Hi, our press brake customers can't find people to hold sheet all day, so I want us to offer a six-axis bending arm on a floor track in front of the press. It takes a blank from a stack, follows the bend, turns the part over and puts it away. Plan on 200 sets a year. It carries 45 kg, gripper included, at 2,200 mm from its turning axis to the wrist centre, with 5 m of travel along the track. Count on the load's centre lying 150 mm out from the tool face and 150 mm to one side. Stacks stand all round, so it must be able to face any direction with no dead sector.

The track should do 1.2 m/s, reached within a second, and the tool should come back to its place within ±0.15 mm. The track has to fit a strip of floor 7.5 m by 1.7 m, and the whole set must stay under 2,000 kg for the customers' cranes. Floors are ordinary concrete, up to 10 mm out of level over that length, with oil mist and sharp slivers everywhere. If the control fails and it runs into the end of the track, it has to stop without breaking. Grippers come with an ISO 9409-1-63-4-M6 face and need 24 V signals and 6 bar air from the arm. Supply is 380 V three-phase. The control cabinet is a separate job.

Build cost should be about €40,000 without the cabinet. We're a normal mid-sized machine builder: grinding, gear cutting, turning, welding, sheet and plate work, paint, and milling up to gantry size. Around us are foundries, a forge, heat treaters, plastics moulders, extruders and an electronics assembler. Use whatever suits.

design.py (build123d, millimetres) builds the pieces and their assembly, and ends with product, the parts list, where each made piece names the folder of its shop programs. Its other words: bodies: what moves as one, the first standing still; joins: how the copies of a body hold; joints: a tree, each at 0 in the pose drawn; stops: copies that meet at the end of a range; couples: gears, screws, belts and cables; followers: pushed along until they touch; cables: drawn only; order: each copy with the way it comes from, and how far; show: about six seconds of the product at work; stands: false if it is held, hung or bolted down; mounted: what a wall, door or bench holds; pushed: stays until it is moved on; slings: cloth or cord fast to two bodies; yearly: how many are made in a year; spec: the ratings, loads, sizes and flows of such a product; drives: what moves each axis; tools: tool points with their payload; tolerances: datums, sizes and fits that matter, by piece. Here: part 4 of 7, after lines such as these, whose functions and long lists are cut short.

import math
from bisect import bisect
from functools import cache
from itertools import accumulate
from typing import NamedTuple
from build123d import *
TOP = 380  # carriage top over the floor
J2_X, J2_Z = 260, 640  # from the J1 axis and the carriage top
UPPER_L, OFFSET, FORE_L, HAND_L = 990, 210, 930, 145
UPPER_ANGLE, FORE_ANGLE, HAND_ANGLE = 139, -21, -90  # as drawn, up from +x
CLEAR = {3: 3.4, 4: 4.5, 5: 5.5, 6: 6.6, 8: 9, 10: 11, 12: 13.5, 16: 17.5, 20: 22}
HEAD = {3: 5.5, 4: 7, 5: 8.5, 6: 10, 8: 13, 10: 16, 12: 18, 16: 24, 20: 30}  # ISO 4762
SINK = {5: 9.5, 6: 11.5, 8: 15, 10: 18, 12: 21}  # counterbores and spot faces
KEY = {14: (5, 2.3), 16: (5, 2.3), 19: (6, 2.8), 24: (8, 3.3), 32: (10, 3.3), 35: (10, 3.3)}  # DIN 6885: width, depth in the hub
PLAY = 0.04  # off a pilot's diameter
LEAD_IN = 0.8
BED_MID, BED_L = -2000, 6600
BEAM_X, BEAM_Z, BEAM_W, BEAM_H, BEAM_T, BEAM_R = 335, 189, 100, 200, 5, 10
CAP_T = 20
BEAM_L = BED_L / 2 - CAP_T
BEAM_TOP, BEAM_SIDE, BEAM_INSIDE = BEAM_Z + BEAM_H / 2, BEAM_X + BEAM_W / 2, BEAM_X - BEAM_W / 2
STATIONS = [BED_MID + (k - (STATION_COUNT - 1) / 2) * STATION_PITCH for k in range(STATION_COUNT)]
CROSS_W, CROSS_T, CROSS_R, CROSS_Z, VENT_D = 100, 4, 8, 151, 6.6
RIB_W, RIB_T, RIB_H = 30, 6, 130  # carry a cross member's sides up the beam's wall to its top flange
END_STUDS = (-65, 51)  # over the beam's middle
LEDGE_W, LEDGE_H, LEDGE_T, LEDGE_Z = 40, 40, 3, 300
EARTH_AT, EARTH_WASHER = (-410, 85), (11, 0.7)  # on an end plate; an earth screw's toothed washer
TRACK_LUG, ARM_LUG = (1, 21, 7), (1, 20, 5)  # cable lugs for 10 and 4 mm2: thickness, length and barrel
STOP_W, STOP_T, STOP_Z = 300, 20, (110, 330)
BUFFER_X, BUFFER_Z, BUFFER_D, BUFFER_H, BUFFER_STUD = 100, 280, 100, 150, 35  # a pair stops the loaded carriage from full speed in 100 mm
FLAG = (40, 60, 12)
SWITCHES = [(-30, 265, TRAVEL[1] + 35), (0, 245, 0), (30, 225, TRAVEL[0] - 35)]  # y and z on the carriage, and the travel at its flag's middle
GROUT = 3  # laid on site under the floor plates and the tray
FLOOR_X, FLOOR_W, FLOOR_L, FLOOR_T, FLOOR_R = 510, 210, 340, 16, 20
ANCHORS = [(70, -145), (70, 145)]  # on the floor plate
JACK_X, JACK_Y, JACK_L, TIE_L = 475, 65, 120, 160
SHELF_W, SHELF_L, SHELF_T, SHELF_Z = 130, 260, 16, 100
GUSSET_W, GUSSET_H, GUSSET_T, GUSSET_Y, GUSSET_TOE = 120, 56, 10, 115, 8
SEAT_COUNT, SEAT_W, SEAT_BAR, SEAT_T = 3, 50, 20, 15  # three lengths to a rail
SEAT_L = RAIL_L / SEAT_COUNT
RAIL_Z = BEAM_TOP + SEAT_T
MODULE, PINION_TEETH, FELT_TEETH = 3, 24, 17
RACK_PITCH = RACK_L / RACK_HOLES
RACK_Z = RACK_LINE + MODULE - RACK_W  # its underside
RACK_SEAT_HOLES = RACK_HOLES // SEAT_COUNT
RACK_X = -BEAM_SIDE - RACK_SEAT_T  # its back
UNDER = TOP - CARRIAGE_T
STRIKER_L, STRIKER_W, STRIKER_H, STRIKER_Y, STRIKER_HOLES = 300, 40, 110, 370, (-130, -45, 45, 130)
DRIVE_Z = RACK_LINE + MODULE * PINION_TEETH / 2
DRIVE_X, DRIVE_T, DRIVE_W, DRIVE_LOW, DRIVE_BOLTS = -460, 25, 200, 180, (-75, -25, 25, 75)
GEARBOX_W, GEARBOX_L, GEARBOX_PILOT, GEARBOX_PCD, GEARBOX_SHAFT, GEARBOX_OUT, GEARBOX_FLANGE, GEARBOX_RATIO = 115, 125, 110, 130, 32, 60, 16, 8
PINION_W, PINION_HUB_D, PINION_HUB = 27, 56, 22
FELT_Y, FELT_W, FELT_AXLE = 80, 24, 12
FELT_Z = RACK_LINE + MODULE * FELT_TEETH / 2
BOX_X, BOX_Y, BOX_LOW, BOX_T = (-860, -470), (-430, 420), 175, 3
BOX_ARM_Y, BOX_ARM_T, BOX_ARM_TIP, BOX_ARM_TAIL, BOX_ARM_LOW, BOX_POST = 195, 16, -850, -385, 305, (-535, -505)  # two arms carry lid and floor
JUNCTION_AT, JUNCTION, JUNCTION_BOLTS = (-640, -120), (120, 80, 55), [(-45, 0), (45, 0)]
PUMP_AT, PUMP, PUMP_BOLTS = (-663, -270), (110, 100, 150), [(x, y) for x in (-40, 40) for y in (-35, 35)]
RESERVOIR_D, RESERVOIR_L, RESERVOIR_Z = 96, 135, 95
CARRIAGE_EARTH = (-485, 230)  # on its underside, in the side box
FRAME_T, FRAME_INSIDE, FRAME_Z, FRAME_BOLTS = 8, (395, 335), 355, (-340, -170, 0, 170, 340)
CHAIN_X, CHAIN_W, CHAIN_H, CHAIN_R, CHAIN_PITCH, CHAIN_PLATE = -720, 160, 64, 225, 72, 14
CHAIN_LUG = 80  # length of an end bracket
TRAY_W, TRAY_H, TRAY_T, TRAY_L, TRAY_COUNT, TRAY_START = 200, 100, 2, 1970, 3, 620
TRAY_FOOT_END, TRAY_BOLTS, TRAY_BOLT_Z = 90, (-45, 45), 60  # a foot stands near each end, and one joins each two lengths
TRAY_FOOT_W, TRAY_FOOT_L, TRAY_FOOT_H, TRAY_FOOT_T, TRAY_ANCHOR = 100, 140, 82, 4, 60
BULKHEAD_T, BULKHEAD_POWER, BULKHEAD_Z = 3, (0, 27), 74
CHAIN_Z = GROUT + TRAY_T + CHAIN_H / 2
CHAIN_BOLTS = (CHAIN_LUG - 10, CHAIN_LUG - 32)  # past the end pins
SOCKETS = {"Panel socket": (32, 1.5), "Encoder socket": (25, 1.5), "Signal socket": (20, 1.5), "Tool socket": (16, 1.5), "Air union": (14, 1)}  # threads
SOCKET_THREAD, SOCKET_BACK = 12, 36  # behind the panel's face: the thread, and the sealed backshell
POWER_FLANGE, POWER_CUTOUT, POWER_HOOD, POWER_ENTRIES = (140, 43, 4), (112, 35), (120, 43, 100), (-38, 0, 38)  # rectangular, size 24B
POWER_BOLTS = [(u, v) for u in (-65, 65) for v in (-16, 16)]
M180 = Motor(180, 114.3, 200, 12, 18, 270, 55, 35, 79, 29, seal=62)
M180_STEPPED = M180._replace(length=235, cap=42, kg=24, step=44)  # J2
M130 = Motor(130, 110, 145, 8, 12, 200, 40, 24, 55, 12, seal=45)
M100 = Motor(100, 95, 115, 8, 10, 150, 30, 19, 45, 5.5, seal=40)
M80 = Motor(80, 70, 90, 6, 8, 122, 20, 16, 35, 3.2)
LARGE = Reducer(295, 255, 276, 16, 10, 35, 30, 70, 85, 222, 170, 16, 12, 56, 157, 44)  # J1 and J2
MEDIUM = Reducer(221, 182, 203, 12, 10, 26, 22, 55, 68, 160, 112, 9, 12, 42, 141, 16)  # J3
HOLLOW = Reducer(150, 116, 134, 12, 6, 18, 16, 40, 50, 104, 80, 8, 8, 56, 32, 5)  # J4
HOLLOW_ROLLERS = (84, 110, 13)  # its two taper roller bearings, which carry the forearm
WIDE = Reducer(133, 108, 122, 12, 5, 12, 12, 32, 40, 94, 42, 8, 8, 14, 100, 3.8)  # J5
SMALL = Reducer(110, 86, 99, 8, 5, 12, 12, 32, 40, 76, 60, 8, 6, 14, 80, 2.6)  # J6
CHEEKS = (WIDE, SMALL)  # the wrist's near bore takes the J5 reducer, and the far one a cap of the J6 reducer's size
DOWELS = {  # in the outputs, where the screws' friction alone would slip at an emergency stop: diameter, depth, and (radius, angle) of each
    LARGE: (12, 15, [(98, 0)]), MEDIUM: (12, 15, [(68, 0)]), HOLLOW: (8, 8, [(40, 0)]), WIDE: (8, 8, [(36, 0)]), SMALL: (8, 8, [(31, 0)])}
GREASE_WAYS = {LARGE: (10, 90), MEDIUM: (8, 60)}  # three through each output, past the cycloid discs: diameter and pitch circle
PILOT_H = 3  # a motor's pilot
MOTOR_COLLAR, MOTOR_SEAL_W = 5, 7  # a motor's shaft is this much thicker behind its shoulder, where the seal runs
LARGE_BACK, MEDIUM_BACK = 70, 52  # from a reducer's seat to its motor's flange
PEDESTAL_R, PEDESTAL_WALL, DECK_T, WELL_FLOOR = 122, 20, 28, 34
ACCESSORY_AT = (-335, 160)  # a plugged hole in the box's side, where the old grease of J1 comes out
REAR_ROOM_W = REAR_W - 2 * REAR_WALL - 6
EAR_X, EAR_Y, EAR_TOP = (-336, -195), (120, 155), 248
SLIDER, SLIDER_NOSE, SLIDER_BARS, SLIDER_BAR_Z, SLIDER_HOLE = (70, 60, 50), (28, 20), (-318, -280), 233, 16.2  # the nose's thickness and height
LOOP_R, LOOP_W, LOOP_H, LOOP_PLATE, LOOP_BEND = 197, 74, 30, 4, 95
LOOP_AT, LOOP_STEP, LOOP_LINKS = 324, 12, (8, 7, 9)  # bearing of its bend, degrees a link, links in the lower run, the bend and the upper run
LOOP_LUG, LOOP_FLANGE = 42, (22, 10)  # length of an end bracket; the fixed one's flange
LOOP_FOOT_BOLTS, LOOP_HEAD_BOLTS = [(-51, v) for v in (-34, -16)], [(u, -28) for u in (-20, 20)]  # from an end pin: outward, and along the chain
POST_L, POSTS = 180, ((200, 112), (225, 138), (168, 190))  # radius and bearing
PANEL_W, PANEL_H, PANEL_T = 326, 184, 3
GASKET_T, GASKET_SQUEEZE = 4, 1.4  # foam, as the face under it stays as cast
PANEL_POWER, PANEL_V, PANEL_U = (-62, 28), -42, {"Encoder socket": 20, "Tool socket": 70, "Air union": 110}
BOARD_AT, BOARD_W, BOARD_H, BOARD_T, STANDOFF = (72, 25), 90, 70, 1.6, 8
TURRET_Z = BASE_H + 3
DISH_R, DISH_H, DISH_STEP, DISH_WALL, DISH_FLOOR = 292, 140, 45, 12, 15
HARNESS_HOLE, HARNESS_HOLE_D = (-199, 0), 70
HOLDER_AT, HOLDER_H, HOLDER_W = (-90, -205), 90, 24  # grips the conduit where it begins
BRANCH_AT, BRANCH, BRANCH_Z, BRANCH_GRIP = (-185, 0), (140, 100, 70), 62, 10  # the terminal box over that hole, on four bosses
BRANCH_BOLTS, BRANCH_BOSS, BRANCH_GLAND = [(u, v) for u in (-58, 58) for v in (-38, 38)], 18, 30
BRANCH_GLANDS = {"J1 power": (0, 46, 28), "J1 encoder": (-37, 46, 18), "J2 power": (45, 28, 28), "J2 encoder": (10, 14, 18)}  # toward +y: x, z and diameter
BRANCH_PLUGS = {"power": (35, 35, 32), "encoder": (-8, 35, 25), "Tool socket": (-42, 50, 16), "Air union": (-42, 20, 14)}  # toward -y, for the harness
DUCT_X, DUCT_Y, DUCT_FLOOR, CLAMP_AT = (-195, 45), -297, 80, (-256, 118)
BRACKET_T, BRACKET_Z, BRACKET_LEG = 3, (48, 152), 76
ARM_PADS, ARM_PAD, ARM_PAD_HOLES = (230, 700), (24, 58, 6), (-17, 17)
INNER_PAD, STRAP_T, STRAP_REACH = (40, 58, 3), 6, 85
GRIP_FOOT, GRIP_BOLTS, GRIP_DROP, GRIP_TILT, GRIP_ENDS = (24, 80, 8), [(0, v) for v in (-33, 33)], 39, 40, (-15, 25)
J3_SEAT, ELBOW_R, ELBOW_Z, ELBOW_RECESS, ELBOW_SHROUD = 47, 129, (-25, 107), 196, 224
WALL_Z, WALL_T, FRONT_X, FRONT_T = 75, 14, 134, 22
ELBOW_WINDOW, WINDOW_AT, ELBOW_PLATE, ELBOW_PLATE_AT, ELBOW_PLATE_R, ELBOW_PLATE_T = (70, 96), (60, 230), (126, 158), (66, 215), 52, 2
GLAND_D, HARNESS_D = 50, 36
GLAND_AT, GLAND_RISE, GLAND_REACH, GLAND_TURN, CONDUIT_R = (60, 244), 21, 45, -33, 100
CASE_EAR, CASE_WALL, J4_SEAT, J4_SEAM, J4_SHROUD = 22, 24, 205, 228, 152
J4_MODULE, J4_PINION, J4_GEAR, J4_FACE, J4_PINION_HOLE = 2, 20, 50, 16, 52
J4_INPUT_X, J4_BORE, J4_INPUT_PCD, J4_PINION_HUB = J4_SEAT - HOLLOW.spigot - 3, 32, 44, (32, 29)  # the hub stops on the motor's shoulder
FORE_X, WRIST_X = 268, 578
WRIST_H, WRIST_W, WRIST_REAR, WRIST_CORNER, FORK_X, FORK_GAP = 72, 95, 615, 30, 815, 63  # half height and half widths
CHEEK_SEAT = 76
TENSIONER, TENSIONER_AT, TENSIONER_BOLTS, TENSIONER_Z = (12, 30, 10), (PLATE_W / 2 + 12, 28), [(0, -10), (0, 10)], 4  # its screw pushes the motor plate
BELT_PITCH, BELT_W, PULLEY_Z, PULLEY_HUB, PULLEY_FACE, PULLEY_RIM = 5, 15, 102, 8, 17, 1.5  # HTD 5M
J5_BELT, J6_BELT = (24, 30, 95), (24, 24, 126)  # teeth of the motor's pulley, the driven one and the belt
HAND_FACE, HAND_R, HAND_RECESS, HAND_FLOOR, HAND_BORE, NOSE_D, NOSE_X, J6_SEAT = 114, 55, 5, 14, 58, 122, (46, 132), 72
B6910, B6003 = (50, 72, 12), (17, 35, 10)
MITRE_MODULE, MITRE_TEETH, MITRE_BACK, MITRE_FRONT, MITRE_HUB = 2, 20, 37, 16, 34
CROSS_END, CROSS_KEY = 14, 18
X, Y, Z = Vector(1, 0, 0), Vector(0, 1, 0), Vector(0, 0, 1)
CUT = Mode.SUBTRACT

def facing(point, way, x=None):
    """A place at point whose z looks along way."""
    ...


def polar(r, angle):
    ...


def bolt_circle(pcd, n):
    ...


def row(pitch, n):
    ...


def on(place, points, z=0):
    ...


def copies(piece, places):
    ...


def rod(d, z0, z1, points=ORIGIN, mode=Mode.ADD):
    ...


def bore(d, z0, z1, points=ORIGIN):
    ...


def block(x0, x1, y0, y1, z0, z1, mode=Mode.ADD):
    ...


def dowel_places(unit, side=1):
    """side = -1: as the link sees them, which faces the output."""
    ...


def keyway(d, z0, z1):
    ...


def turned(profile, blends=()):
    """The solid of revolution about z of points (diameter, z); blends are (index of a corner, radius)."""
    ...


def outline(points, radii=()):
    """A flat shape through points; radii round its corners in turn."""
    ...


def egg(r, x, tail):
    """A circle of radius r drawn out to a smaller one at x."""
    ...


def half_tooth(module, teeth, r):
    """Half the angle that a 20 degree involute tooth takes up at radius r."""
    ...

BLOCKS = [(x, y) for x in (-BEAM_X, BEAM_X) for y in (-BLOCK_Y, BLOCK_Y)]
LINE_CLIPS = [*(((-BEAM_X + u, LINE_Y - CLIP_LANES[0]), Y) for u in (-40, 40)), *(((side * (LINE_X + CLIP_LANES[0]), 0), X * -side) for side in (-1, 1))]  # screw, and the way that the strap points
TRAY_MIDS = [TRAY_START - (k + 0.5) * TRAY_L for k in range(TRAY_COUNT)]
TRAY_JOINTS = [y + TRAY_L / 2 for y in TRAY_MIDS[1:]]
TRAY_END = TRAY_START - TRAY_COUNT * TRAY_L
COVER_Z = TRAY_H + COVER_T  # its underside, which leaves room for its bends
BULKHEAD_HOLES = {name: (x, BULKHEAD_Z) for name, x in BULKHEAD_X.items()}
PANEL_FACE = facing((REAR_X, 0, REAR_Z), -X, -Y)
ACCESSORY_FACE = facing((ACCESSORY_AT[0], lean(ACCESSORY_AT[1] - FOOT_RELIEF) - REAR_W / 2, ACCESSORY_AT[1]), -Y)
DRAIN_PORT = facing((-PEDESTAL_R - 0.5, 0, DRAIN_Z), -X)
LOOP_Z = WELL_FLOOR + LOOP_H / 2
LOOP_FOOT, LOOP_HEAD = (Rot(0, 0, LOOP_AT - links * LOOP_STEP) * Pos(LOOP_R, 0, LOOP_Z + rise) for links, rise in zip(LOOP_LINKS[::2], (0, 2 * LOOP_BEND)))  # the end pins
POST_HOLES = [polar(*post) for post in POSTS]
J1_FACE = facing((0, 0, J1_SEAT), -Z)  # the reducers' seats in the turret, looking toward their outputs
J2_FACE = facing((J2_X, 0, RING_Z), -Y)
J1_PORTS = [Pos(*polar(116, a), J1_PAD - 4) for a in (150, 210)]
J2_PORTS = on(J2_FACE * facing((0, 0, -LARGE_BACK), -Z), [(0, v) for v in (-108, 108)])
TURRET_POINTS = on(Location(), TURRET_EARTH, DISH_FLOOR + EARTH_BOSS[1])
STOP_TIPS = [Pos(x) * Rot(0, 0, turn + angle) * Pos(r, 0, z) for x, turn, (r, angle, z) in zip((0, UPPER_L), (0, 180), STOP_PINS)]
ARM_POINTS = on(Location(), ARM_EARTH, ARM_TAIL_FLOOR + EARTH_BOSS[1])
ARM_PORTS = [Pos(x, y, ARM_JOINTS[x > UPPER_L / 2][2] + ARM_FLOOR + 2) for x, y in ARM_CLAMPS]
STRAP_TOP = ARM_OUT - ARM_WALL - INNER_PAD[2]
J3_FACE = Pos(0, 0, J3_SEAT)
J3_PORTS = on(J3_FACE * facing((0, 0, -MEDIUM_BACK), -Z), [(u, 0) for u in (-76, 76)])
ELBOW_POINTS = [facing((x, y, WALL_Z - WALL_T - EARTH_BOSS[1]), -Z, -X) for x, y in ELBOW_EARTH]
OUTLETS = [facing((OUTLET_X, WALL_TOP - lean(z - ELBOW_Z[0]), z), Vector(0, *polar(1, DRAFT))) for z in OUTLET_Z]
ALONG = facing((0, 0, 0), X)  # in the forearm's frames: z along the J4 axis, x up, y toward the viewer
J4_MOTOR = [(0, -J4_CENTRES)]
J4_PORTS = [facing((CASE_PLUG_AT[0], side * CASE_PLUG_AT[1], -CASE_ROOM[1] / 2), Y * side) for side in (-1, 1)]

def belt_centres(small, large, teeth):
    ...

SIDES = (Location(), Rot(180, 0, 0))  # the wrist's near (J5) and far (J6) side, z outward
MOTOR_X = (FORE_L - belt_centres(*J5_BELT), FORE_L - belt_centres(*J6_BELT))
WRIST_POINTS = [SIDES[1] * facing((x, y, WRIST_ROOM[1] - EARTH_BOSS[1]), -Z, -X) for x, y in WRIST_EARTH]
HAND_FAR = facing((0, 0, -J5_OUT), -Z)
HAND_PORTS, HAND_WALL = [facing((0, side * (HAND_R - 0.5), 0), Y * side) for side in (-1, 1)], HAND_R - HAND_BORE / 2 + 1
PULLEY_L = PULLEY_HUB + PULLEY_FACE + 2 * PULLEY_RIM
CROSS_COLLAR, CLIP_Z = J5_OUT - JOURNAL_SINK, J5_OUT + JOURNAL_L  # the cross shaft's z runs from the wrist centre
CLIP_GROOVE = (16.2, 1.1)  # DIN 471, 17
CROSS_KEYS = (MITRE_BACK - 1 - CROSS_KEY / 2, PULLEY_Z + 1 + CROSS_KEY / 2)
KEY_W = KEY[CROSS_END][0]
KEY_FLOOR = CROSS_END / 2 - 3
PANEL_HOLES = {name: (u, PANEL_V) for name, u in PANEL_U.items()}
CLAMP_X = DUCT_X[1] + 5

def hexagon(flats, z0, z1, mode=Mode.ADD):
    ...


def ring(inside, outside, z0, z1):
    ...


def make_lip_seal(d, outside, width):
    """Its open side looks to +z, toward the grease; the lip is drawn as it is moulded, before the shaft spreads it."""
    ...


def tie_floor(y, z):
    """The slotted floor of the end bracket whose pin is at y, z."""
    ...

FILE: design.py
def make_chain_head():
    """The drag chain's moving end bracket; the origin is its pin."""
    half, inside = CHAIN_W / 2, CHAIN_W / 2 - CHAIN_PLATE - 2
    with BuildPart() as head:
        block(-half, half, -CHAIN_LUG, -12, -22, 22)
        block(-inside, inside, -CHAIN_LUG, 0, -22, 22, CUT)
        tie_floor(0, 0)
        with Locations(facing((0, 0, 0), X)):
            bore(CHAIN_H - 0.4, -CHAIN_W, CHAIN_W)
            bore(6, -CHAIN_W, CHAIN_W, [(-u, 0) for u in CHAIN_BOLTS])
    return head.part

def loop_pins(r, out=0):
    """The rotary chain's pins at the radius r, from its foot to its head, each with the way on. out: toward the outside of its bend."""
    lower, bend, upper = LOOP_LINKS
    pins = []
    for links, turn in [*((k, 0) for k in range(lower, 0, -1)), *((0, 180 * k / bend) for k in range(bend + 1)), *((k + 1, 180) for k in range(upper))]:
        (ahead, up), (level, climb) = polar(LOOP_BEND + out, turn - 90), polar(1, turn)
        bearing = LOOP_AT - links * LOOP_STEP + math.degrees(ahead / r)
        pins.append((Vector(*polar(r, bearing), LOOP_Z + LOOP_BEND + up), Vector(*polar(level, bearing + 90), climb)))
    return pins


def loop_bracket(top):
    """An end bracket of the rotary chain; the origin is its pin, and x points outward."""
    half, inside, room = LOOP_W / 2, LOOP_W / 2 - LOOP_PLATE, LOOP_H / 2 - LOOP_PLATE
    block(-half, half, -LOOP_LUG, -8, -LOOP_H / 2, top)
    block(-inside, inside, -LOOP_LUG, -8, -room, room, CUT)


def make_loop_chain():
    """In the base's frame, with its fixed end bracket."""
    # Its 24 hinged links are drawn as they lie, in one piece
    sides = [[pin for pin, _ in loop_pins(LOOP_R + side * (LOOP_W - LOOP_PLATE) / 2)] for side in (-1, 1)]
    links = [[(Plane((a + b) / 2, b - a, ((a + b).X, (a + b).Y, 0)), (b - a).length) for a, b in zip(pins, pins[1:])] for pins in sides]
    rungs = [Plane((a.origin + b.origin) / 2, a.y_dir.cross(b.origin - a.origin), b.origin - a.origin) for (a, _), (b, _) in zip(*links)]
    cheeks = [Plane(pin, Z, (pin.X, pin.Y, 0)) * Cylinder(LOOP_H / 2 - 0.2, LOOP_PLATE - 0.4) for pins in sides for pin in pins]
    plates = [at * Box(pitch - LOOP_H / 3, LOOP_H - 4, LOOP_PLATE - 2) for side in links for at, pitch in side]
    bars = [at * Pos(0, side * (LOOP_H / 2 - 3.2)) * Box(6, 1.6, LOOP_W - LOOP_PLATE) for at in rungs for side in (-1, 1)]
    with BuildPart() as chain:
        add(cheeks + plates + bars)
        with Locations(LOOP_FOOT):
            loop_bracket(LOOP_H / 2)
            block(-LOOP_W / 2 - LOOP_FLANGE[0], -LOOP_W / 2, -LOOP_LUG, -8, -LOOP_H / 2, LOOP_FLANGE[1] - LOOP_H / 2)
            bore(CLEAR[6], -LOOP_H, 0, LOOP_FOOT_BOLTS)
    return chain.part


LOOP_HEAD_TOP = TURRET_Z - LOOP_HEAD.position.Z


def make_loop_head():
    """The rotary chain's moving end bracket, under the turret's floor."""
    with BuildPart() as head:
        loop_bracket(LOOP_HEAD_TOP)
        bore(6, LOOP_HEAD_TOP - 12, LOOP_HEAD_TOP, LOOP_HEAD_BOLTS)
        with Locations(facing((0, 0, 0), X)):
            bore(LOOP_H - 0.4, -LOOP_W, LOOP_W)
    return head.part


def make_plug(d):
    """A round cable plug, from its face back."""
    with BuildPart() as plug:
        add(turned(((0, 0), (1.25 * d, 0, 1), (1.25 * d, 0.7 * d, 1), (d, 0.7 * d), (d, 1.6 * d), (0.7 * d, 1.9 * d), (0, 1.9 * d))))
    return plug.part


def branch_port(name):
    """The place that looks out of a gland or a socket of the terminal box, its diameter, and how far out its lead leaves."""
    (x, z, d), side = (BRANCH_GLANDS[name], 1) if name in BRANCH_GLANDS else (BRANCH_PLUGS[name], -1)
    return facing((x, side * BRANCH[1] / 2, z), Y * side), d, BRANCH_GLAND if side > 0 else 1.9 * d


def make_turret_box():
    """A split frame in its floor seals and grips the loop's leads; the harness's plugs are drawn in their sockets."""
    with BuildPart() as box:
        Box(*BRANCH, align=(Align.CENTER, Align.CENTER, Align.MIN))
        fillet(box.edges().filter_by(Axis.Z), 6)
        rod(HARNESS_HOLE_D, -8, 0, [(HARNESS_HOLE[0] - BRANCH_AT[0], HARNESS_HOLE[1] - BRANCH_AT[1])])
        for at, d, long in map(branch_port, BRANCH_GLANDS):
            add(at * turned(((0, 0), (d + 4, 0), (d + 4, 6), (d, 8), (d, long, 3), (0, long))))
        add([at * make_plug(d) for at, d, _ in map(branch_port, BRANCH_PLUGS)])
        bore(CLEAR[6], 0, BRANCH_GRIP, BRANCH_BOLTS)
        bore(SINK[6], BRANCH_GRIP, BRANCH[2], BRANCH_BOLTS)
    return box.part


def make_panel_socket(name):
    """A keyed circular socket with its plug in it; z = 0 is the panel's face."""
    d = SOCKETS[name][0]
    with BuildPart() as socket:
        rod(0.8 * d, -SOCKET_BACK, 0)
        rod(d, -SOCKET_THREAD, 0)
        rod(d + 12, 0, 4)
        rod(d, 4, 12)
        add(Pos(0, 0, 12) * make_plug(d))
    return socket.part


def make_user_socket():
    with BuildPart() as socket:
        rod(SOCKETS["Tool socket"][0], -10, 0)
        hexagon(19, 0, 4)
        rod(14, 4, 14)
    return socket.part


def make_air_union():
    """Takes an 8 mm tube at each end."""
    with BuildPart() as union:
        rod(SOCKETS["Air union"][0], -SOCKET_THREAD, 0)
        hexagon(17, 0, 6)
        rod(13, 6, 16)
        bore(8, -SOCKET_THREAD, 16)
    return union.part


def make_power_socket():
    """A rectangular housing with its hood locked on, and its backshell; z = 0 is the panel's face."""
    (long, wide, high), (cut_l, cut_w) = POWER_HOOD, POWER_CUTOUT
    with BuildPart() as socket:
        with BuildSketch():
            RectangleRounded(*POWER_FLANGE[:2], 4)
        extrude(amount=POWER_FLANGE[2])
        with BuildSketch():
            RectangleRounded(long, wide, 6)
        extrude(amount=high - 25)
        fillet(socket.faces().sort_by(Axis.Z)[-1].edges(), 5)
        with BuildSketch():
            RectangleRounded(cut_l - 1, cut_w - 1, 3)
        extrude(amount=-SOCKET_BACK)
        rod(34, high - 25, high, [(u, 0) for u in POWER_ENTRIES])
        bore(CLEAR[4], 0, POWER_FLANGE[2], POWER_BOLTS)
    return socket.part


def make_lock_nut(d):
    with BuildPart() as nut:
        hexagon(d + 8, 0, 6)
        bore(d, 0, 6)
    return nut.part


GLAND_THREAD = GLAND_D - 6


def make_gland():
    with BuildPart() as gland:
        add(turned(((HARNESS_D + 2, -10), (GLAND_THREAD, -10), (GLAND_THREAD, 0), (GLAND_D + 6, 0), (GLAND_D + 6, 8), (GLAND_D, 10), (GLAND_D, 26, 3), (HARNESS_D + 2, 26))))
    return gland.part


def make_elbow_gland():
    """A flat elbow that opens in two halves; the conduit leaves along +x."""
    d = 2 * GLAND_RISE - 1
    with BuildPart() as gland:
        add(turned(((0, -10), (GLAND_THREAD, -10), (GLAND_THREAD, 0), (GLAND_D + 6, 0), (GLAND_D + 6, 4), (GLAND_D, 6), (GLAND_D, 2 * GLAND_RISE), (0, 2 * GLAND_RISE)), ((6, 14),)))
        with Locations(facing((0, 0, GLAND_RISE), X)):
            rod(d, 0, GLAND_REACH)
            bore(HARNESS_D + 0.5, 0, GLAND_REACH)
        bore(HARNESS_D + 3, -10, GLAND_RISE + 12)
    return gland.part


def make_hose_guide():
    with BuildPart() as guide:
        rod(6, -10, 0)
        rod(20, 0, 14)
        with Locations(facing((0, 0, 50), X)):
            add(turned(((56, -16, 3), (80, -16, 3), (80, 16, 3), (56, 16, 3))))
    return guide.part


HOLDER_RUN = Vector(-30, *CLAMP_AT) - Vector(*HOLDER_AT, DISH_FLOOR + HOLDER_H)  # the harness, from the holder to its bend before the gland


def make_harness_holder():
    """A conduit clamp on a post, set to the harness's way."""
    with BuildPart() as holder:
        rod(8, -12, 0)
        rod(20, 0, HOLDER_H - HARNESS_D / 2)
        with Locations(Plane((0, 0, HOLDER_H), z_dir=HOLDER_RUN).location):
            rod(HARNESS_D + 12, -HOLDER_W / 2, HOLDER_W / 2)
            bore(HARNESS_D + 0.2, -2 * HOLDER_W, 2 * HOLDER_W)
    return holder.part


GRIP_AXIS = Pos(0, 0, -GRIP_DROP) * Rot(0, 90 - GRIP_TILT, 0)


def make_conduit_clamp():
    """A split clamp that hangs from its foot at z = 0; its trumpet mouth looks up and along +x."""
    (back, mouth), hole = GRIP_ENDS, HARNESS_D + 0.2
    with BuildPart() as clamp:
        with BuildSketch():
            RectangleRounded(*GRIP_FOOT[:2], 5)
        extrude(amount=-GRIP_FOOT[2])
        block(-GRIP_FOOT[0] / 2, 0, -15, 15, -GRIP_DROP + 12, 0)
        with Locations(GRIP_AXIS):
            add(turned(((0, back), (HARNESS_D + 14, back), (HARNESS_D + 14, mouth - 12), (HARNESS_D + 20, mouth), (0, mouth))))
            add(turned(((0, 2 * back), (hole, 2 * back), (hole, mouth - 12), (hole + 16, mouth + 12), (0, mouth + 12)), ((2, 60),)), mode=CUT)
        bore(CLEAR[6], -GRIP_FOOT[2], 0, GRIP_BOLTS)
    return clamp.part


def make_key():
    with BuildPart() as key:
        with BuildSketch():
            SlotOverall(CROSS_KEY, KEY_W)
        extrude(amount=KEY_W)
    return key.part


def make_circlip():
    with BuildPart() as clip:
        rod(21, 0, 1)
        bore(CLIP_GROOVE[0], 0, 1)
        block(0, 12, -1, 1, 0, 1, CUT)
    return clip.part


def keyed_shaft(d, z0, z1):
    """A shaft end with its key on +x."""
    width, depth = KEY[d]
    rod(d - 0.02, z0, z1)
    block(0, d / 2 + depth - 0.3, 0.02 - width / 2, width / 2 - 0.02, z0 + 6, z1 - 2)


def motor_rooms(m):
    """Diameter of the stator, and the heights of stator and brake."""
    return 0.8 * m.frame, (-0.68 * m.length, -m.flange - 10), (12 - m.length, -0.74 * m.length)


def plug_places(m):
    """Power and encoder plug: on the side, or on the smallest frame at the back."""
    if m is M80:
        return [facing((30, v, -m.length), -Z) for v in (-14, 14)]
    return [facing((wide / 2, 0, z), X, Y) for wide, z in ((m.frame - m.step / 2, -0.58 * m.length), (m.frame - m.step, -0.9 * m.length))]


@cache
def motor_housing(m):
    """z = 0 is the flange, and the shaft points to +z."""
    room, stator, brake = motor_rooms(m)
    corner, cap = m.pcd / math.sqrt(8) - HEAD[m.m] / 2 - 1.5, (0.5 if m is M80 else 0.7) * (m.frame - m.step)
    with BuildPart() as housing:
        with BuildSketch() as square:
            Rectangle(m.frame, m.frame)
            chamfer(square.vertices(), m.frame / 20)
        extrude(amount=-m.length)
        with BuildSketch(Plane.XY.offset(-m.flange)), GridLocations(2 * corner + m.frame, 2 * corner + m.frame, 2, 2):
            RectangleRounded(m.frame, m.frame, HEAD[m.m] / 2)
        extrude(amount=-m.length, mode=CUT)
        with BuildSketch(Plane.XY.offset(brake[1] + 2)):  # the seam between stator and brake cases
            Rectangle(m.frame + 2, m.frame + 2)
            Rectangle(m.frame - 4, m.frame - 4, mode=CUT)
        extrude(amount=3, mode=CUT)
        for z, less in ((-m.flange, m.step / 2), (brake[1] + 2, m.step)) if m.step else ():
            with BuildSketch(Plane.XY.offset(z)):
                Rectangle(m.frame + 2, m.frame + 2)
                RectangleRounded(m.frame - less, m.frame - less, m.frame / 6, mode=CUT)
            extrude(amount=-m.length, mode=CUT)
        rod(m.pilot - PLAY, 0, PILOT_H)
        with BuildSketch(Plane.XY.offset(-m.length)):  # the encoder's cap
            RectangleRounded(cap, cap, cap / 5)
        extrude(amount=-m.cap)
        chamfer(housing.faces().sort_by(Axis.Z)[0].edges(), m.cap / 6)
        bore(CLEAR[m.m], -m.flange, 0, bolt_circle(m.pcd, 4))
        bore(room, stator[0] - 2, stator[1] + 2)
        bore(room - m.step, brake[0], stator[0])
        bore(cap - 8 - m.cap / 4, 4 - m.length - m.cap, -m.length)
        bore(m.shaft + MOTOR_COLLAR + 0.05, -m.length, PILOT_H)
        if m.seal:
            bore(m.seal, PILOT_H - MOTOR_SEAL_W, PILOT_H)
    return housing.part


@cache
def motor_stator(m):
    room, (low, high), _ = motor_rooms(m)
    return ring(0.6 * room + 1, room, low, high)


@cache
def motor_brake(m):
    room, _, (low, high) = motor_rooms(m)
    return ring(m.shaft + 6, room - m.step, low, high)


@cache
def motor_encoder(m):
    return ring(9, (0.33 if m is M80 else 0.38) * m.frame, -m.length - 0.6 * m.cap, -m.length)


@cache
def motor_rotor(m):
    room, (low, high), _ = motor_rooms(m)
    with BuildPart() as rotor:
        rod(8, -m.length - 0.5 * m.cap, -m.length + 1)
        rod(m.shaft + MOTOR_COLLAR, 1 - m.length, PILOT_H + 1)
        rod(0.6 * room, low, high + 1.9)
        keyed_shaft(m.shaft, PILOT_H, m.shaft_l)
        if m.shaft > 20:
            bore(8, m.shaft_l - 22, m.shaft_l)
    return rotor.part


@cache
def motor_plug(m):
    """An angled plug on its socket; the lead leaves along +x."""
    d = round(m.frame / 6)
    with BuildPart() as plug:
        rod(d, 0, 0.5 * d if m is M80 else 0.95 * d)
        if m is not M80:
            rod(1.2 * d, 0.2 * d, 0.55 * d)
            with Locations(facing((0, 0, 1.1 * d), X)):
                add(turned(((0, -0.6 * d), (1.05 * d, -0.6 * d, 0.2 * d), (1.05 * d, 1.6 * d), (0.7 * d, 2 * d), (0, 2 * d))))
    return plug.part


def reducer_sizes(r):
    """Diameters of the bearings' seats and journals, and the heights of the two bearings."""
    step, long = round((r.body_d - r.out_d) / 3), r.spigot + r.front
    rear, front = round(-r.spigot + 0.16 * long), round(r.front - 0.12 * long)
    inner, outer, width = HOLLOW_ROLLERS if r is HOLLOW else (r.out_d - 2 * step, r.out_d + step, round(0.16 * long))
    return outer, inner, ((rear, rear + width), (front - width, front))


@cache
def reducer_case(r):
    """z = 0 is the flange's back, and the output looks to +z."""
    outer, _, (rear, front) = reducer_sizes(r)
    body_d, back, mouth = r.body_d - PLAY, 3 - r.spigot, r.in_d + (40 if r in (LARGE, MEDIUM) else 0.06)  # the large ones are open to the grease and to their input gear
    with BuildPart() as case:
        add(turned((
            (mouth, -r.spigot), (body_d, -r.spigot, LEAD_IN), (body_d, 0), (r.flange_d, 0, 0.5), (r.flange_d, r.flange, 0.5), (body_d, r.flange), (body_d, r.front, LEAD_IN),
            (outer, r.front), (outer, front[0]), (r.out_d, front[0]), (r.out_d, rear[1]), (outer, rear[1]), (outer, back), (mouth, back))))
        bore(CLEAR[r.m], 0, r.flange, bolt_circle(r.pcd, r.n))
    return case.part


@cache
def reducer_bearing(r):
    outer, inner, (rear, _) = reducer_sizes(r)
    return ring(inner + 0.05, outer, 0, rear[1] - rear[0])


@cache
def reducer_seal(r):
    """Its lip is drawn as it is moulded, before the output flange spreads it."""
    outer, _, (_, front) = reducer_sizes(r)
    return ring(r.out_d - 0.2 * (outer - r.out_d), outer, front[1] + 1, r.front)


@cache
def reducer_output(r):
    # The carrier is drawn as one solid with the cranks and the two cycloid discs inside it
    _, inner, (rear, front) = reducer_sizes(r)
    out_d, back = r.out_d - PLAY, 5.5 - r.spigot
    with BuildPart() as output:
        add(turned(((0, back), (out_d, back), (out_d, rear[0] - 0.05), (inner, rear[0] - 0.05), (inner, front[1] + 0.05), (out_d, front[1] + 0.05), (out_d, r.out_z, LEAD_IN), (0, r.out_z))))
        bore(r.in_d + (0.5 if r in (LARGE, MEDIUM) else 0.1), back, r.out_z - (16 if r in CHEEKS else 8))
        if r is HOLLOW:
            bore(J4_BORE + 2, back, r.out_z)
        if r in GREASE_WAYS:
            bore(GREASE_WAYS[r][0], back, r.out_z, bolt_circle(GREASE_WAYS[r][1], 3))
        bore(DOWELS[r][0], r.out_z - DOWELS[r][1], r.out_z, dowel_places(r))
        bore(r.out_m, r.out_z - 2 * r.out_m, r.out_z, bolt_circle(r.out_pcd, r.out_n))
    return output.part


DRAW_GRIP = 30
SMALL_SHAFTS = (PULLEY_Z + PULLEY_L - CHEEK_SEAT - WIDE.flange, J6_SEAT - MITRE_FRONT)  # J5 and J6, from the flange's back


@cache
def reducer_input(r, motor=None, reach=0, hub=0):
    """The input gear's shaft. reach: where the motor's shaft, or its own, ends behind the flange; hub: the length that a pulley or gear takes of it."""
    # An input gear that is bolted on a motor's shaft has no collar: it goes in and comes out with the motor
    collar = 3.1 - r.spigot
    with BuildPart() as shaft:
        if not motor:
            rod(r.in_d + 6, collar, collar + 2.3)
        if motor:
            rod(r.in_d, 1 - r.spigot, DRAW_GRIP - reach)
            bore(motor.shaft, -r.spigot, -reach)
            keyway(motor.shaft, -r.spigot, -reach)
            bore(CLEAR[8], -reach, DRAW_GRIP - reach)
        elif r is HOLLOW:
            rod(r.in_d - 0.02, J4_INPUT_X - J4_SEAT, r.out_z - 9)
            bore(J4_BORE, J4_INPUT_X - J4_SEAT, r.out_z)
            bore(4, J4_INPUT_X - J4_SEAT, J4_INPUT_X - J4_SEAT + 11, bolt_circle(J4_INPUT_PCD, 6))
        else:
            rod(r.in_d, -r.spigot - 1, r.out_z - 17)
            with Locations(facing((0, 0, 0), -Z)):
                keyed_shaft(r.in_d, r.spigot, reach)
                rod(r.in_d + 6, r.spigot + 0.2, reach - hub)  # the shoulder that the hub stops on
    return shaft.part


def make_gearbox_case():
    """z = 0 is the output flange, and the shaft points to +z."""
    with BuildPart() as case:
        with BuildSketch():
            RectangleRounded(GEARBOX_W, GEARBOX_W, 8)
        extrude(amount=-GEARBOX_FLANGE)
        rod(GEARBOX_PILOT - PLAY, -GEARBOX_L, 8)
        with BuildSketch(Plane.XY.offset(-GEARBOX_L)):
            RectangleRounded(M130.frame, M130.frame, 8)
        extrude(amount=22)
        bore(8, -GEARBOX_FLANGE, 0, bolt_circle(GEARBOX_PCD, 4))
        bore(M130.m, -GEARBOX_L, 18 - GEARBOX_L, bolt_circle(M130.pcd, 4))
        bore(M130.pilot, -GEARBOX_L, PILOT_H + 1 - GEARBOX_L)
        bore(44.06, -GEARBOX_L, 8)
        bore(90, -60, -20)
    return case.part


def make_gearbox_output():
    with BuildPart() as output:
        rod(88, -56, -20.1)
        rod(44, -21, RACK_X - 1 - PINION_W - PINION_HUB - DRIVE_X)
        keyed_shaft(GEARBOX_SHAFT, 8, GEARBOX_OUT)
    return output.part


def make_gearbox_input():
    end = M130.shaft_l - GEARBOX_L
    with BuildPart() as sleeve:
        rod(44, 8 - GEARBOX_L, -59)
        rod(50, -59.9, -56.1)
        bore(M130.shaft, -GEARBOX_L, end)
        keyway(M130.shaft, -GEARBOX_L, end)
    return sleeve.part


BELT_LAND, BELT_BACK, BELT_TOOTH = 0.572, 1.168, ((0.58, 1.942), (1.069, 1.608), (1.436, 0.969), (1.5, 0))


def pitch_radius(teeth):
    return teeth * BELT_PITCH / (2 * math.pi)


@cache
def make_pulley(teeth, shaft, flanged=False):
    """z = 0 is the end of its hub; a groove and the keyway lie on +x. Only the motors' have flanges: a belt is hung on there, and slides on to the other."""
    r, low = pitch_radius(teeth) - BELT_LAND, PULLEY_HUB + PULLEY_RIM
    rim = [(2 * r + 5, PULLEY_HUB), (2 * r + 5, low), (2 * r, low), (2 * r, low + PULLEY_FACE), (2 * r + 5, low + PULLEY_FACE), (2 * r + 5, PULLEY_L)] if flanged else [(2 * r, PULLEY_HUB), (2 * r, PULLEY_L)]
    with BuildPart() as pulley:
        add(turned(((shaft, 0), (30, 0), (30, PULLEY_HUB), *rim, (shaft, PULLEY_L))))
        with BuildSketch(Plane.XY.offset(low if flanged else PULLEY_HUB)), PolarLocations(r, teeth):
            SlotOverall(4.4, 3.3)
        extrude(amount=PULLEY_FACE if flanged else PULLEY_L, mode=CUT)
        keyway(shaft, 0, PULLEY_L)
        with Locations(facing((0, 0, PULLEY_HUB / 2), X)):
            bore(4, 0, 15)
    return pulley.part


def belt_lie(small, large, teeth):
    """The slope and the length of a belt's free runs."""
    slope = math.asin((pitch_radius(small) - pitch_radius(large)) / belt_centres(small, large, teeth))
    return slope, belt_centres(small, large, teeth) * math.cos(slope)


def pulley_turns(small, large, teeth):
    """How both pulleys stand for the belt's teeth to lie in their grooves."""
    slope, run = belt_lie(small, large, teeth)
    return [90 - math.degrees(slope - s / pitch_radius(n)) for s, n in ((BELT_PITCH / 2, small), ((run + BELT_PITCH / 2) % BELT_PITCH, large))]


def make_belt(small, large, teeth):
    """From the motor's axis along +x."""
    r1, r2, centres, (a, run) = pitch_radius(small), pitch_radius(large), belt_centres(small, large, teeth), belt_lie(small, large, teeth)
    wrap = r2 * (math.pi - 2 * a)

    def point(s, h):
        if s < run:
            return (r1 + h) * math.sin(a) + s * math.cos(a), (r1 + h) * math.cos(a) - s * math.sin(a)
        if s < run + wrap:
            return Vector(centres, 0) + Vector(polar(r2 + h, 90 - math.degrees(a + (s - run) / r2)))
        if s < 2 * run + wrap:
            return centres + (r2 + h) * math.sin(a) - (s - run - wrap) * math.cos(a), -(r2 + h) * math.cos(a) - (s - run - wrap) * math.sin(a)
        return polar(r1 + h, math.degrees(a - (s - 2 * run - wrap) / r1) - 90)

    tooth = [(side * u, -BELT_LAND - depth) for side, half in ((-1, BELT_TOOTH[::-1]), (1, BELT_TOOTH)) for u, depth in half]
    with BuildPart() as belt:
        extrude(egg(r1 + BELT_BACK, centres, r2 + BELT_BACK), BELT_W / 2, both=True)
        extrude(outline([point((k + 0.5) * BELT_PITCH + u, h + 0.1) for k in range(teeth) for u, h in tooth]), BELT_W, both=True, mode=CUT)
    return belt.part


def make_mitre_gear():
    """The apex is the origin; a tooth and the keyway lie on +x."""
    r, half = MITRE_MODULE * MITRE_TEETH / 2, math.sqrt(0.5)
    virtual, scale_in = MITRE_TEETH / half, (MITRE_FRONT + 0.2) / (r + 1.25 * MITRE_MODULE * half)
    heights = [h * MITRE_MODULE for h in (-1.4, -0.8, -0.3, 0.2, 0.6, 0.95)]
    widths = [(r / half + h) * math.radians(half_tooth(MITRE_MODULE, virtual, r / half + h)) - 0.06 for h in heights]
    heel = [Vector(r + h * half, side * w, r - h * half) for side in (-1, 1) for h, w in list(zip(heights, widths))[::-side]]
    root = (2 * r - 2.5 * MITRE_MODULE * half, r + 1.25 * MITRE_MODULE * half)
    with BuildPart() as gear:
        add(turned(((CROSS_END, root[1] * scale_in), (root[0] * scale_in, root[1] * scale_in), root, (MITRE_HUB, root[1] + 2), (MITRE_HUB, MITRE_BACK), (CROSS_END, MITRE_BACK))))
        tooth = Solid.make_loft([Wire.make_polygon([p * f for p in heel]) for f in (0.99, scale_in + 0.01)], ruled=True)
        add([Rot(0, 0, k * 360 / MITRE_TEETH) * tooth for k in range(MITRE_TEETH)])
        keyway(CROSS_END, 0, MITRE_BACK)
        with Locations(facing((0, 0, MITRE_BACK - 7), X)):
            bore(5, 0, MITRE_HUB)
    return gear.part


# ======== Where things stand ========
def link(origin, angle):
    u, w = polar(1, angle)
    return Plane(origin, x_dir=(u, 0, w), z_dir=-Y).location


def upright(y, way):
    """A plate across the track whose own y is the height over the floor; its z looks along way * y."""
    return facing((0, y, 0), Y * way, X * -way)


ENDS = [(BED_MID + way * BED_L / 2, way) for way in (1, -1)]
HALVES = [BED_MID + y for y in row(BEAM_L, 2)]
FEET = [Pos(0, y) * Rot(0, 0, turn) for y in STATIONS for turn in (0, 180)]
PRESS_FEET, RACK_FEET = FEET[::2], FEET[1::2]
FLOOR_PLATES = [foot * Pos(FLOOR_X, 0, GROUT) for foot in FEET]
JACKS = [foot * Pos(JACK_X, y) for foot in FEET for y in (-JACK_Y, JACK_Y)]
END_FACES = [upright(y, way) for y, way in ENDS]
END_HOLES = [(x, BEAM_Z + v) for x in (-BEAM_X, BEAM_X) for v in END_STUDS]
STOP_FACES = [upright(y + way * (CROSS_W / 2 + STOP_T), -way) for y, way in ((STATIONS[-1], 1), (STATIONS[0], -1))]
RAILS = [Pos(x, BED_MID, RAIL_Z) for x in (-BEAM_X, BEAM_X)]
RACK = facing((RACK_X, BED_MID, RACK_Z), -X, -Y)
TRAYS = [Pos(CHAIN_X, y, GROUT) for y in TRAY_MIDS]
TRAY_FEET_AT = [Pos(CHAIN_X - TRAY_W / 2, y, GROUT) for y in (TRAY_START - TRAY_FOOT_END, *TRAY_JOINTS, TRAY_END + TRAY_FOOT_END)]
TRAY_COVERS = [tray * Pos(0, 0, COVER_Z) for tray in TRAYS[1:]]
BULKHEAD = facing((CHAIN_X, TRAY_END, GROUT), -Y)
CARRIAGE = Pos(0, 0, TOP)
BENEATH = facing((0, 0, UNDER), -Z)
LID = Pos(0, 0, TOP + BOX_T)
BOX_ARMS = [facing((0, y, 0), -Y) for y in (-BOX_ARM_Y, BOX_ARM_Y)]
BRACKET = facing((DRIVE_X, 0, DRIVE_Z), -X, -Y)


def rolled(y, teeth):
    """The turn that sets a tooth of the wheel at y into a gap of the rack."""
    pitch = MODULE * math.pi
    return Rot(0, 0, math.degrees(((BED_MID - y + pitch / 2) % pitch - pitch / 2) / (MODULE * teeth / 2)) - 90)


GEARBOX = facing((DRIVE_X, 0, DRIVE_Z), X)
PINION_AT = GEARBOX * Pos(0, 0, RACK_X - 1 - PINION_W - DRIVE_X) * rolled(0, PINION_TEETH)
FELT_AT = facing((DRIVE_X + DRIVE_T, FELT_Y, FELT_Z), X)
PUMP_FOOT = Pos(*PUMP_AT, BOX_LOW + BOX_T)
JUNCTION_FOOT = Pos(*JUNCTION_AT, BOX_LOW + BOX_T)
RESERVOIR_AT = PUMP_FOOT * facing((0, -PUMP[1] / 2, RESERVOIR_Z), -Y)
PROBES = [facing((-BEAM_INSIDE + FLAG[0] + 3, y, z), -X) for y, z, _ in SWITCHES]

PANEL = CARRIAGE * PANEL_FACE * Pos(0, 0, GASKET_T - GASKET_SQUEEZE)
SLIDER_AT = CARRIAGE * Pos(sum(SLIDER_BARS) / 2, 0, SLIDER_BAR_Z)
GLIDE = CARRIAGE * Pos(0, 0, WELL_FLOOR + POST_L)
DRAINS = [CARRIAGE * at for at in (DRAIN_PORT, facing((ACCESSORY_AT[0], -REAR_ROOM_W / 2, ACCESSORY_AT[1]), Y))]
BOARD = PANEL * Pos(*BOARD_AT, PANEL_T - STANDOFF - 2) * Rot(180, 0, 0)
TURRET = Pos(0, 0, TOP + TURRET_Z)
UPPER = link((J2_X, 0, TOP + J2_Z), UPPER_ANGLE)
BRANCH_FOOT = TURRET * Pos(*BRANCH_AT, BRANCH_Z)
STRAPS = [UPPER * Pos(x, 0, STRAP_TOP - STRAP_T) * Rot(0, 0, turn) for x, turn in zip(ARM_PADS, (180, 0))]
GRIPS = [at * Pos(STRAP_REACH) for at in STRAPS]
ELBOW = link((UPPER * Pos(UPPER_L)).position, FORE_ANGLE)
FORE = ELBOW * Pos(0, OFFSET)
FOREARM = FORE * ALONG * Pos(0, 0, FORE_X)
HAND = FORE * Pos(FORE_L) * Rot(0, 0, HAND_ANGLE - FORE_ANGLE)
WRIST_SIDES = [FORE * turn for turn in SIDES]
BELTS = (J5_BELT, J6_BELT)

# The reducers, looking toward their outputs
J1, J2, J3 = TURRET * J1_FACE, TURRET * J2_FACE, ELBOW * J3_FACE
J4 = FORE * ALONG * Pos(0, 0, J4_SEAT)
J5 = FORE * facing((FORE_L, 0, CHEEK_SEAT + WIDE.flange), -Z)
J6 = HAND * ALONG * Pos(0, 0, J6_SEAT)
J2_OUTPUT = UPPER
J3_OUTPUT = UPPER * Pos(UPPER_L, 0, J3_SEAT)
J5_OUTPUT = HAND * facing((0, 0, CHEEK_SEAT + WIDE.flange), -Z)

# The motors' flanges, with the plugs on +x
M0 = GEARBOX * Pos(0, 0, -GEARBOX_L)
M1, M2 = (at * Pos(0, 0, -LARGE_BACK) * Rot(0, 0, 180) for at in (J1, J2))
M3 = J3 * Pos(0, 0, -MEDIUM_BACK) * Rot(0, 0, 90)
M4 = FORE * ALONG * Pos(*J4_MOTOR[0], FRONT_X) * Rot(0, 0, 180)
M5, M6 = (side * Pos(x, 0, WRIST_W) * Rot(0, 0, 90) for side, x in zip(WRIST_SIDES, MOTOR_X))
J4_GEAR_AT = FORE * ALONG * Pos(0, 0, J4_INPUT_X) * Rot(0, 0, 90 + 180 / J4_GEAR)
J4_PINION_AT = FORE * ALONG * Pos(*J4_MOTOR[0], J4_INPUT_X - J4_FACE - 1) * Rot(0, 0, 90)
MOTOR_PULLEYS = [side * Pos(x, 0, PULLEY_Z) * Rot(0, 0, pulley_turns(*belt)[0]) for side, x, belt in zip(WRIST_SIDES, MOTOR_X, BELTS)]
J5_PULLEY, J6_PULLEY = (side * Pos(FORE_L, 0, PULLEY_Z) * Rot(0, 0, pulley_turns(*belt)[1]) for side, belt in zip(WRIST_SIDES, BELTS))
BELT_PLACES = [side * Pos(x, 0, PULLEY_Z + PULLEY_HUB + PULLEY_RIM + PULLEY_FACE / 2) for side, x in zip(WRIST_SIDES, MOTOR_X)]
CROSS = J6_PULLEY * Pos(0, 0, -PULLEY_Z)
MITRE_LAG = pulley_turns(*J6_BELT)[1] + HAND_ANGLE - FORE_ANGLE  # of the cross shaft, from the J6 axis
J6_MITRE = HAND * ALONG * Rot(0, 0, 180 / MITRE_TEETH - MITRE_LAG - 90)
JOURNAL_AT = HAND * HAND_FAR
CAP_AT = WRIST_SIDES[1] * Pos(FORE_L, 0, CHEEK_SEAT)
J4_FLANGE_AT = J4 * Pos(0, 0, HOLLOW.out_z)
TOOL = J6 * Pos(0, 0, SMALL.out_z)
TURRET_GLAND = TURRET * facing((CLAMP_X + BRACKET_T, *CLAMP_AT), X)
ELBOW_LID = ELBOW * Pos(*ELBOW_PLATE_AT, WALL_Z)
ELBOW_GLAND = ELBOW * Pos(*GLAND_AT, WALL_Z + ELBOW_PLATE_T) * Rot(0, 0, GLAND_TURN)
TENSIONERS = [side * Pos(x + TENSIONER_AT[0], TENSIONER_AT[1], WRIST_W) for side, x in zip(WRIST_SIDES, MOTOR_X)]
TRAY_EARTH = facing((CHAIN_X + TRAY_W / 2, TRAY_FEET_AT[-1].position.Y + TRAY_BOLTS[1], GROUT + TRAY_BOLT_Z), X, -Y)
TRAY_STRAPS = [facing((CHAIN_X + TRAY_W / 2, y + u, GROUT + TRAY_BOLT_Z), X, Y * -u) for y in TRAY_JOINTS for u in TRAY_BOLTS]
TRACK_LUGS = [  # outside the tray, bed, carriage, the straps between the trays, inside the tray
    TRAY_EARTH, END_FACES[1] * facing((*EARTH_AT, 0), -Z, -X), facing((*CARRIAGE_EARTH, UNDER), -Z, -X), *TRAY_STRAPS, TRAY_EARTH * facing((0, 0, -TRAY_T), -Z, -X)]

ARM_LUGS = [*(TURRET * at * Rot(0, 0, -90) for at in TURRET_POINTS), *(ELBOW * at for at in ELBOW_POINTS), *(FORE * at for at in WRIST_POINTS), *(UPPER * at for at in ARM_POINTS)]
PANELS = ((BULKHEAD * Pos(0, 0, BULKHEAD_T), BULKHEAD_POWER, BULKHEAD_HOLES), (PANEL * Pos(0, 0, PANEL_T), PANEL_POWER, PANEL_HOLES))  # their faces
SOCKET_PLACES = {name: [face * Pos(holes[name]) for face, _, holes in PANELS if name in holes] for name in SOCKETS}
POWER_SOCKETS = [face * Pos(power) for face, power, _ in PANELS]
FLIP = Rot(180, 0, 0)
ROTORS = {M180: [M1], M180_STEPPED: [M2], M130: [M0, M3], M100: [J4_PINION_AT * Pos(0, 0, FRONT_X - J4_INPUT_X + J4_FACE + 1)], M80: [at * Pos(0, 0, WRIST_W - PULLEY_Z) for at in MOTOR_PULLEYS]}
MOTORS = {M180: [M1], M180_STEPPED: [M2], M130: [M0, M3], M100: [M4], M80: [M5, M6]}
UNITS = {LARGE: [J1, J2], MEDIUM: [J3], HOLLOW: [J4], WIDE: [J5], SMALL: [J6]}


def case_screws(at, r):
    return on(at, bolt_circle(r.pcd, r.n), r.flange)


def output_screws(at, r, grip):
    return on(at, bolt_circle(r.out_pcd, r.out_n), r.out_z + grip)


def output_dowels(at, r):
    return [place * FLIP for place in on(at, dowel_places(r), r.out_z)]


def motor_screws(at, m):
    return on(at * FLIP, bolt_circle(m.pcd, 4), m.flange)


def set_screw(at, shaft, z, length):
    """It bears on the key."""
    return at * facing((shaft / 2 + KEY[shaft][1] - 0.3 + length, 0, z), X)


def main_bearings(r):
    return [at * Pos(0, 0, low) * reducer_bearing(r) for at in UNITS[r] for low, _ in reducer_sizes(r)[2]]


def socket_nuts(name):
    return copies(make_lock_nut(SOCKETS[name][0]), PLACES[f"{name} nut"])


def motor_plugs(m):
    return [at * place * motor_plug(m) for at in MOTORS[m] for place in plug_places(m)]


def motor_seals(m):
    return copies(make_lip_seal(m.shaft + MOTOR_COLLAR, m.seal, MOTOR_SEAL_W), [at * Pos(0, 0, PILOT_H - MOTOR_SEAL_W) for at in MOTORS[m]])


CHAIN_TOP = CHAIN_Z + 2 * CHAIN_R
PLACES = {
    "Beam": [Pos(x, y, BEAM_Z) for x in (-BEAM_X, BEAM_X) for y in HALVES],
    "Cross member": [Pos(0, y, CROSS_Z) for y in STATIONS],
    "Wall rib": [Pos(side * (BEAM_INSIDE - RIB_W / 2), y + way * (CROSS_W + RIB_T) / 2, BEAM_TOP - BEAM_R) for side in (-1, 1) for y in STATIONS for way in (-1, 1)],
    "Beam cap": [face * Pos(x, BEAM_Z, -CAP_T) for face in END_FACES for x in (-BEAM_X, BEAM_X)],
    "Rail seat": [Pos(side * BEAM_X, BED_MID + y, BEAM_TOP) * Rot(0, 0, side * 90) for side in (-1, 1) for y in row(SEAT_L, SEAT_COUNT)],
    "Rack seat": [facing((-BEAM_SIDE, BED_MID + y, RACK_Z), -X, -Y) for y in row(RACK_SEAT_HOLES * RACK_PITCH, SEAT_COUNT)],
    "Bellows ledge": [facing((side * BEAM_SIDE, y, LEDGE_Z), -Z, Y * side) for side in (-1, 1) for y in HALVES],
    "Stop plate": STOP_FACES,
    "Switch flag": [Pos(FLAG[0] / 2 - BEAM_INSIDE, y + travel, z) for y, z, travel in SWITCHES],
    "Foot shelf": [foot * Pos(BEAM_SIDE, 0, SHELF_Z) for foot in FEET],
    "Foot back": [foot * facing((BEAM_SIDE, 0, SHELF_Z + SHELF_T), X) for foot in RACK_FEET],
    **{name: [foot * facing((BEAM_SIDE, y, SHELF_Z + SHELF_T), -Y) for foot in feet for y in (-GUSSET_Y, GUSSET_Y)] for name, feet in (("Foot gusset", RACK_FEET), ("Foot rib", PRESS_FEET))},
    "Floor plate": FLOOR_PLATES,
    "Floor anchor": [at for plate in FLOOR_PLATES for at in on(plate, ANCHORS, FLOOR_T)],
    "End plate": END_FACES,
    "End frame": [face * Pos(0, 0, -FRAME_T) for face in END_FACES],
    "Buffer": [face * Pos(x, BUFFER_Z, STOP_T) for face in STOP_FACES for x in (-BUFFER_X, BUFFER_X)],
    "Rail": RAILS,
    "Chain tray": TRAYS,
    "Tray foot": TRAY_FEET_AT,
    "Tray anchor": [foot * Pos(-TRAY_ANCHOR, 0, TRAY_FOOT_T) for foot in TRAY_FEET_AT],
    "Tray cover": TRAY_COVERS,
    "Earth lug": TRACK_LUGS,
    "Arm earth lug": ARM_LUGS,
    "Earth screw": [at * Pos(0, 0, lug[0]) for lug, lugs in ((TRACK_LUG, TRACK_LUGS[:-1]), (ARM_LUG, ARM_LUGS)) for at in lugs],
    "Runner block": [Pos(x, y, RAIL_Z) for x, y in BLOCKS],
    "Carriage frame": [Rot(0, 0, turn) for turn in (0, 180)],
    "Striker": [Pos(0, y, UNDER) for y in (-STRIKER_Y, STRIKER_Y)],
    "Proximity switch": PROBES,
    "Line clip": [facing((*at, UNDER), -Z, way) for at, way in LINE_CLIPS],
    "Box arm": BOX_ARMS,
    **SOCKET_PLACES,
    **{f"{name} nut": [at * Pos(0, 0, -PANEL_T) * FLIP for at in sockets] for name, sockets in SOCKET_PLACES.items()},
    "Power socket": POWER_SOCKETS,
    "Air outlet": [ELBOW * OUTLETS[1]],
    "User socket": [ELBOW * OUTLETS[0]],
    "Harness gland": [TURRET_GLAND],
    "Elbow gland": [ELBOW_GLAND],
    "Gland nut": [at * FLIP * Pos(0, 0, t) for at, t in ((TURRET_GLAND, BRACKET_T), (ELBOW_GLAND, ELBOW_PLATE_T))],
    "Stop cap": [UPPER * tip for tip in STOP_TIPS],
    "Crash damper": [CARRIAGE * facing((x, side * EAR_Y[0], SLIDER_BAR_Z), Y * -side) for side in (-1, 1) for x in SLIDER_BARS],
    "Shelf post": on(CARRIAGE, POST_HOLES, WELL_FLOOR),
    "Drain fitting": DRAINS,
    "Clamp bracket": STRAPS,
    "Conduit clamp": GRIPS,
    "Grease plug": [
        frame * at for frame, ports in ((TURRET, J1_PORTS + J2_PORTS), (ELBOW, J3_PORTS), (FORE, J4_PORTS), (HAND, HAND_PORTS), (CARRIAGE, [ACCESSORY_FACE * Pos(0, 0, 2)]), (UPPER, ARM_PORTS)) for at in ports],
    "Output dowel": output_dowels(J1, LARGE) + output_dowels(J2_OUTPUT, LARGE) + output_dowels(J3_OUTPUT, MEDIUM),
    "Wrist dowel": output_dowels(J5_OUTPUT, WIDE) + output_dowels(J6, SMALL) + output_dowels(J4, HOLLOW),
    "Tension block": TENSIONERS,
    "Wrist cover": [side * Pos(0, 0, WRIST_W) for side in WRIST_SIDES],
    "Motor plate": [side * Pos(x, 0, WRIST_W) for side, x in zip(WRIST_SIDES, MOTOR_X)],
    "Motor pulley": MOTOR_PULLEYS,
    "Shaft bearing inner": [CROSS * Pos(0, 0, z) for z in (CROSS_COLLAR, CLIP_Z - B6003[2])],
    "Shaft bearing outer": [CROSS * Pos(0, 0, z) for z in (CROSS_COLLAR, CLIP_Z - B6003[2])],
    "Key": [CROSS * facing((KEY_FLOOR, 0, z), X, Z) for z in CROSS_KEYS],
    "Mitre gear": [CROSS, J6_MITRE],
}
FASTENERS = {
    "Jack screw": ("ISO4017 M16x120", [at * Pos(0, 0, GROUT + FLOOR_T + JACK_L) for at in JACKS]),
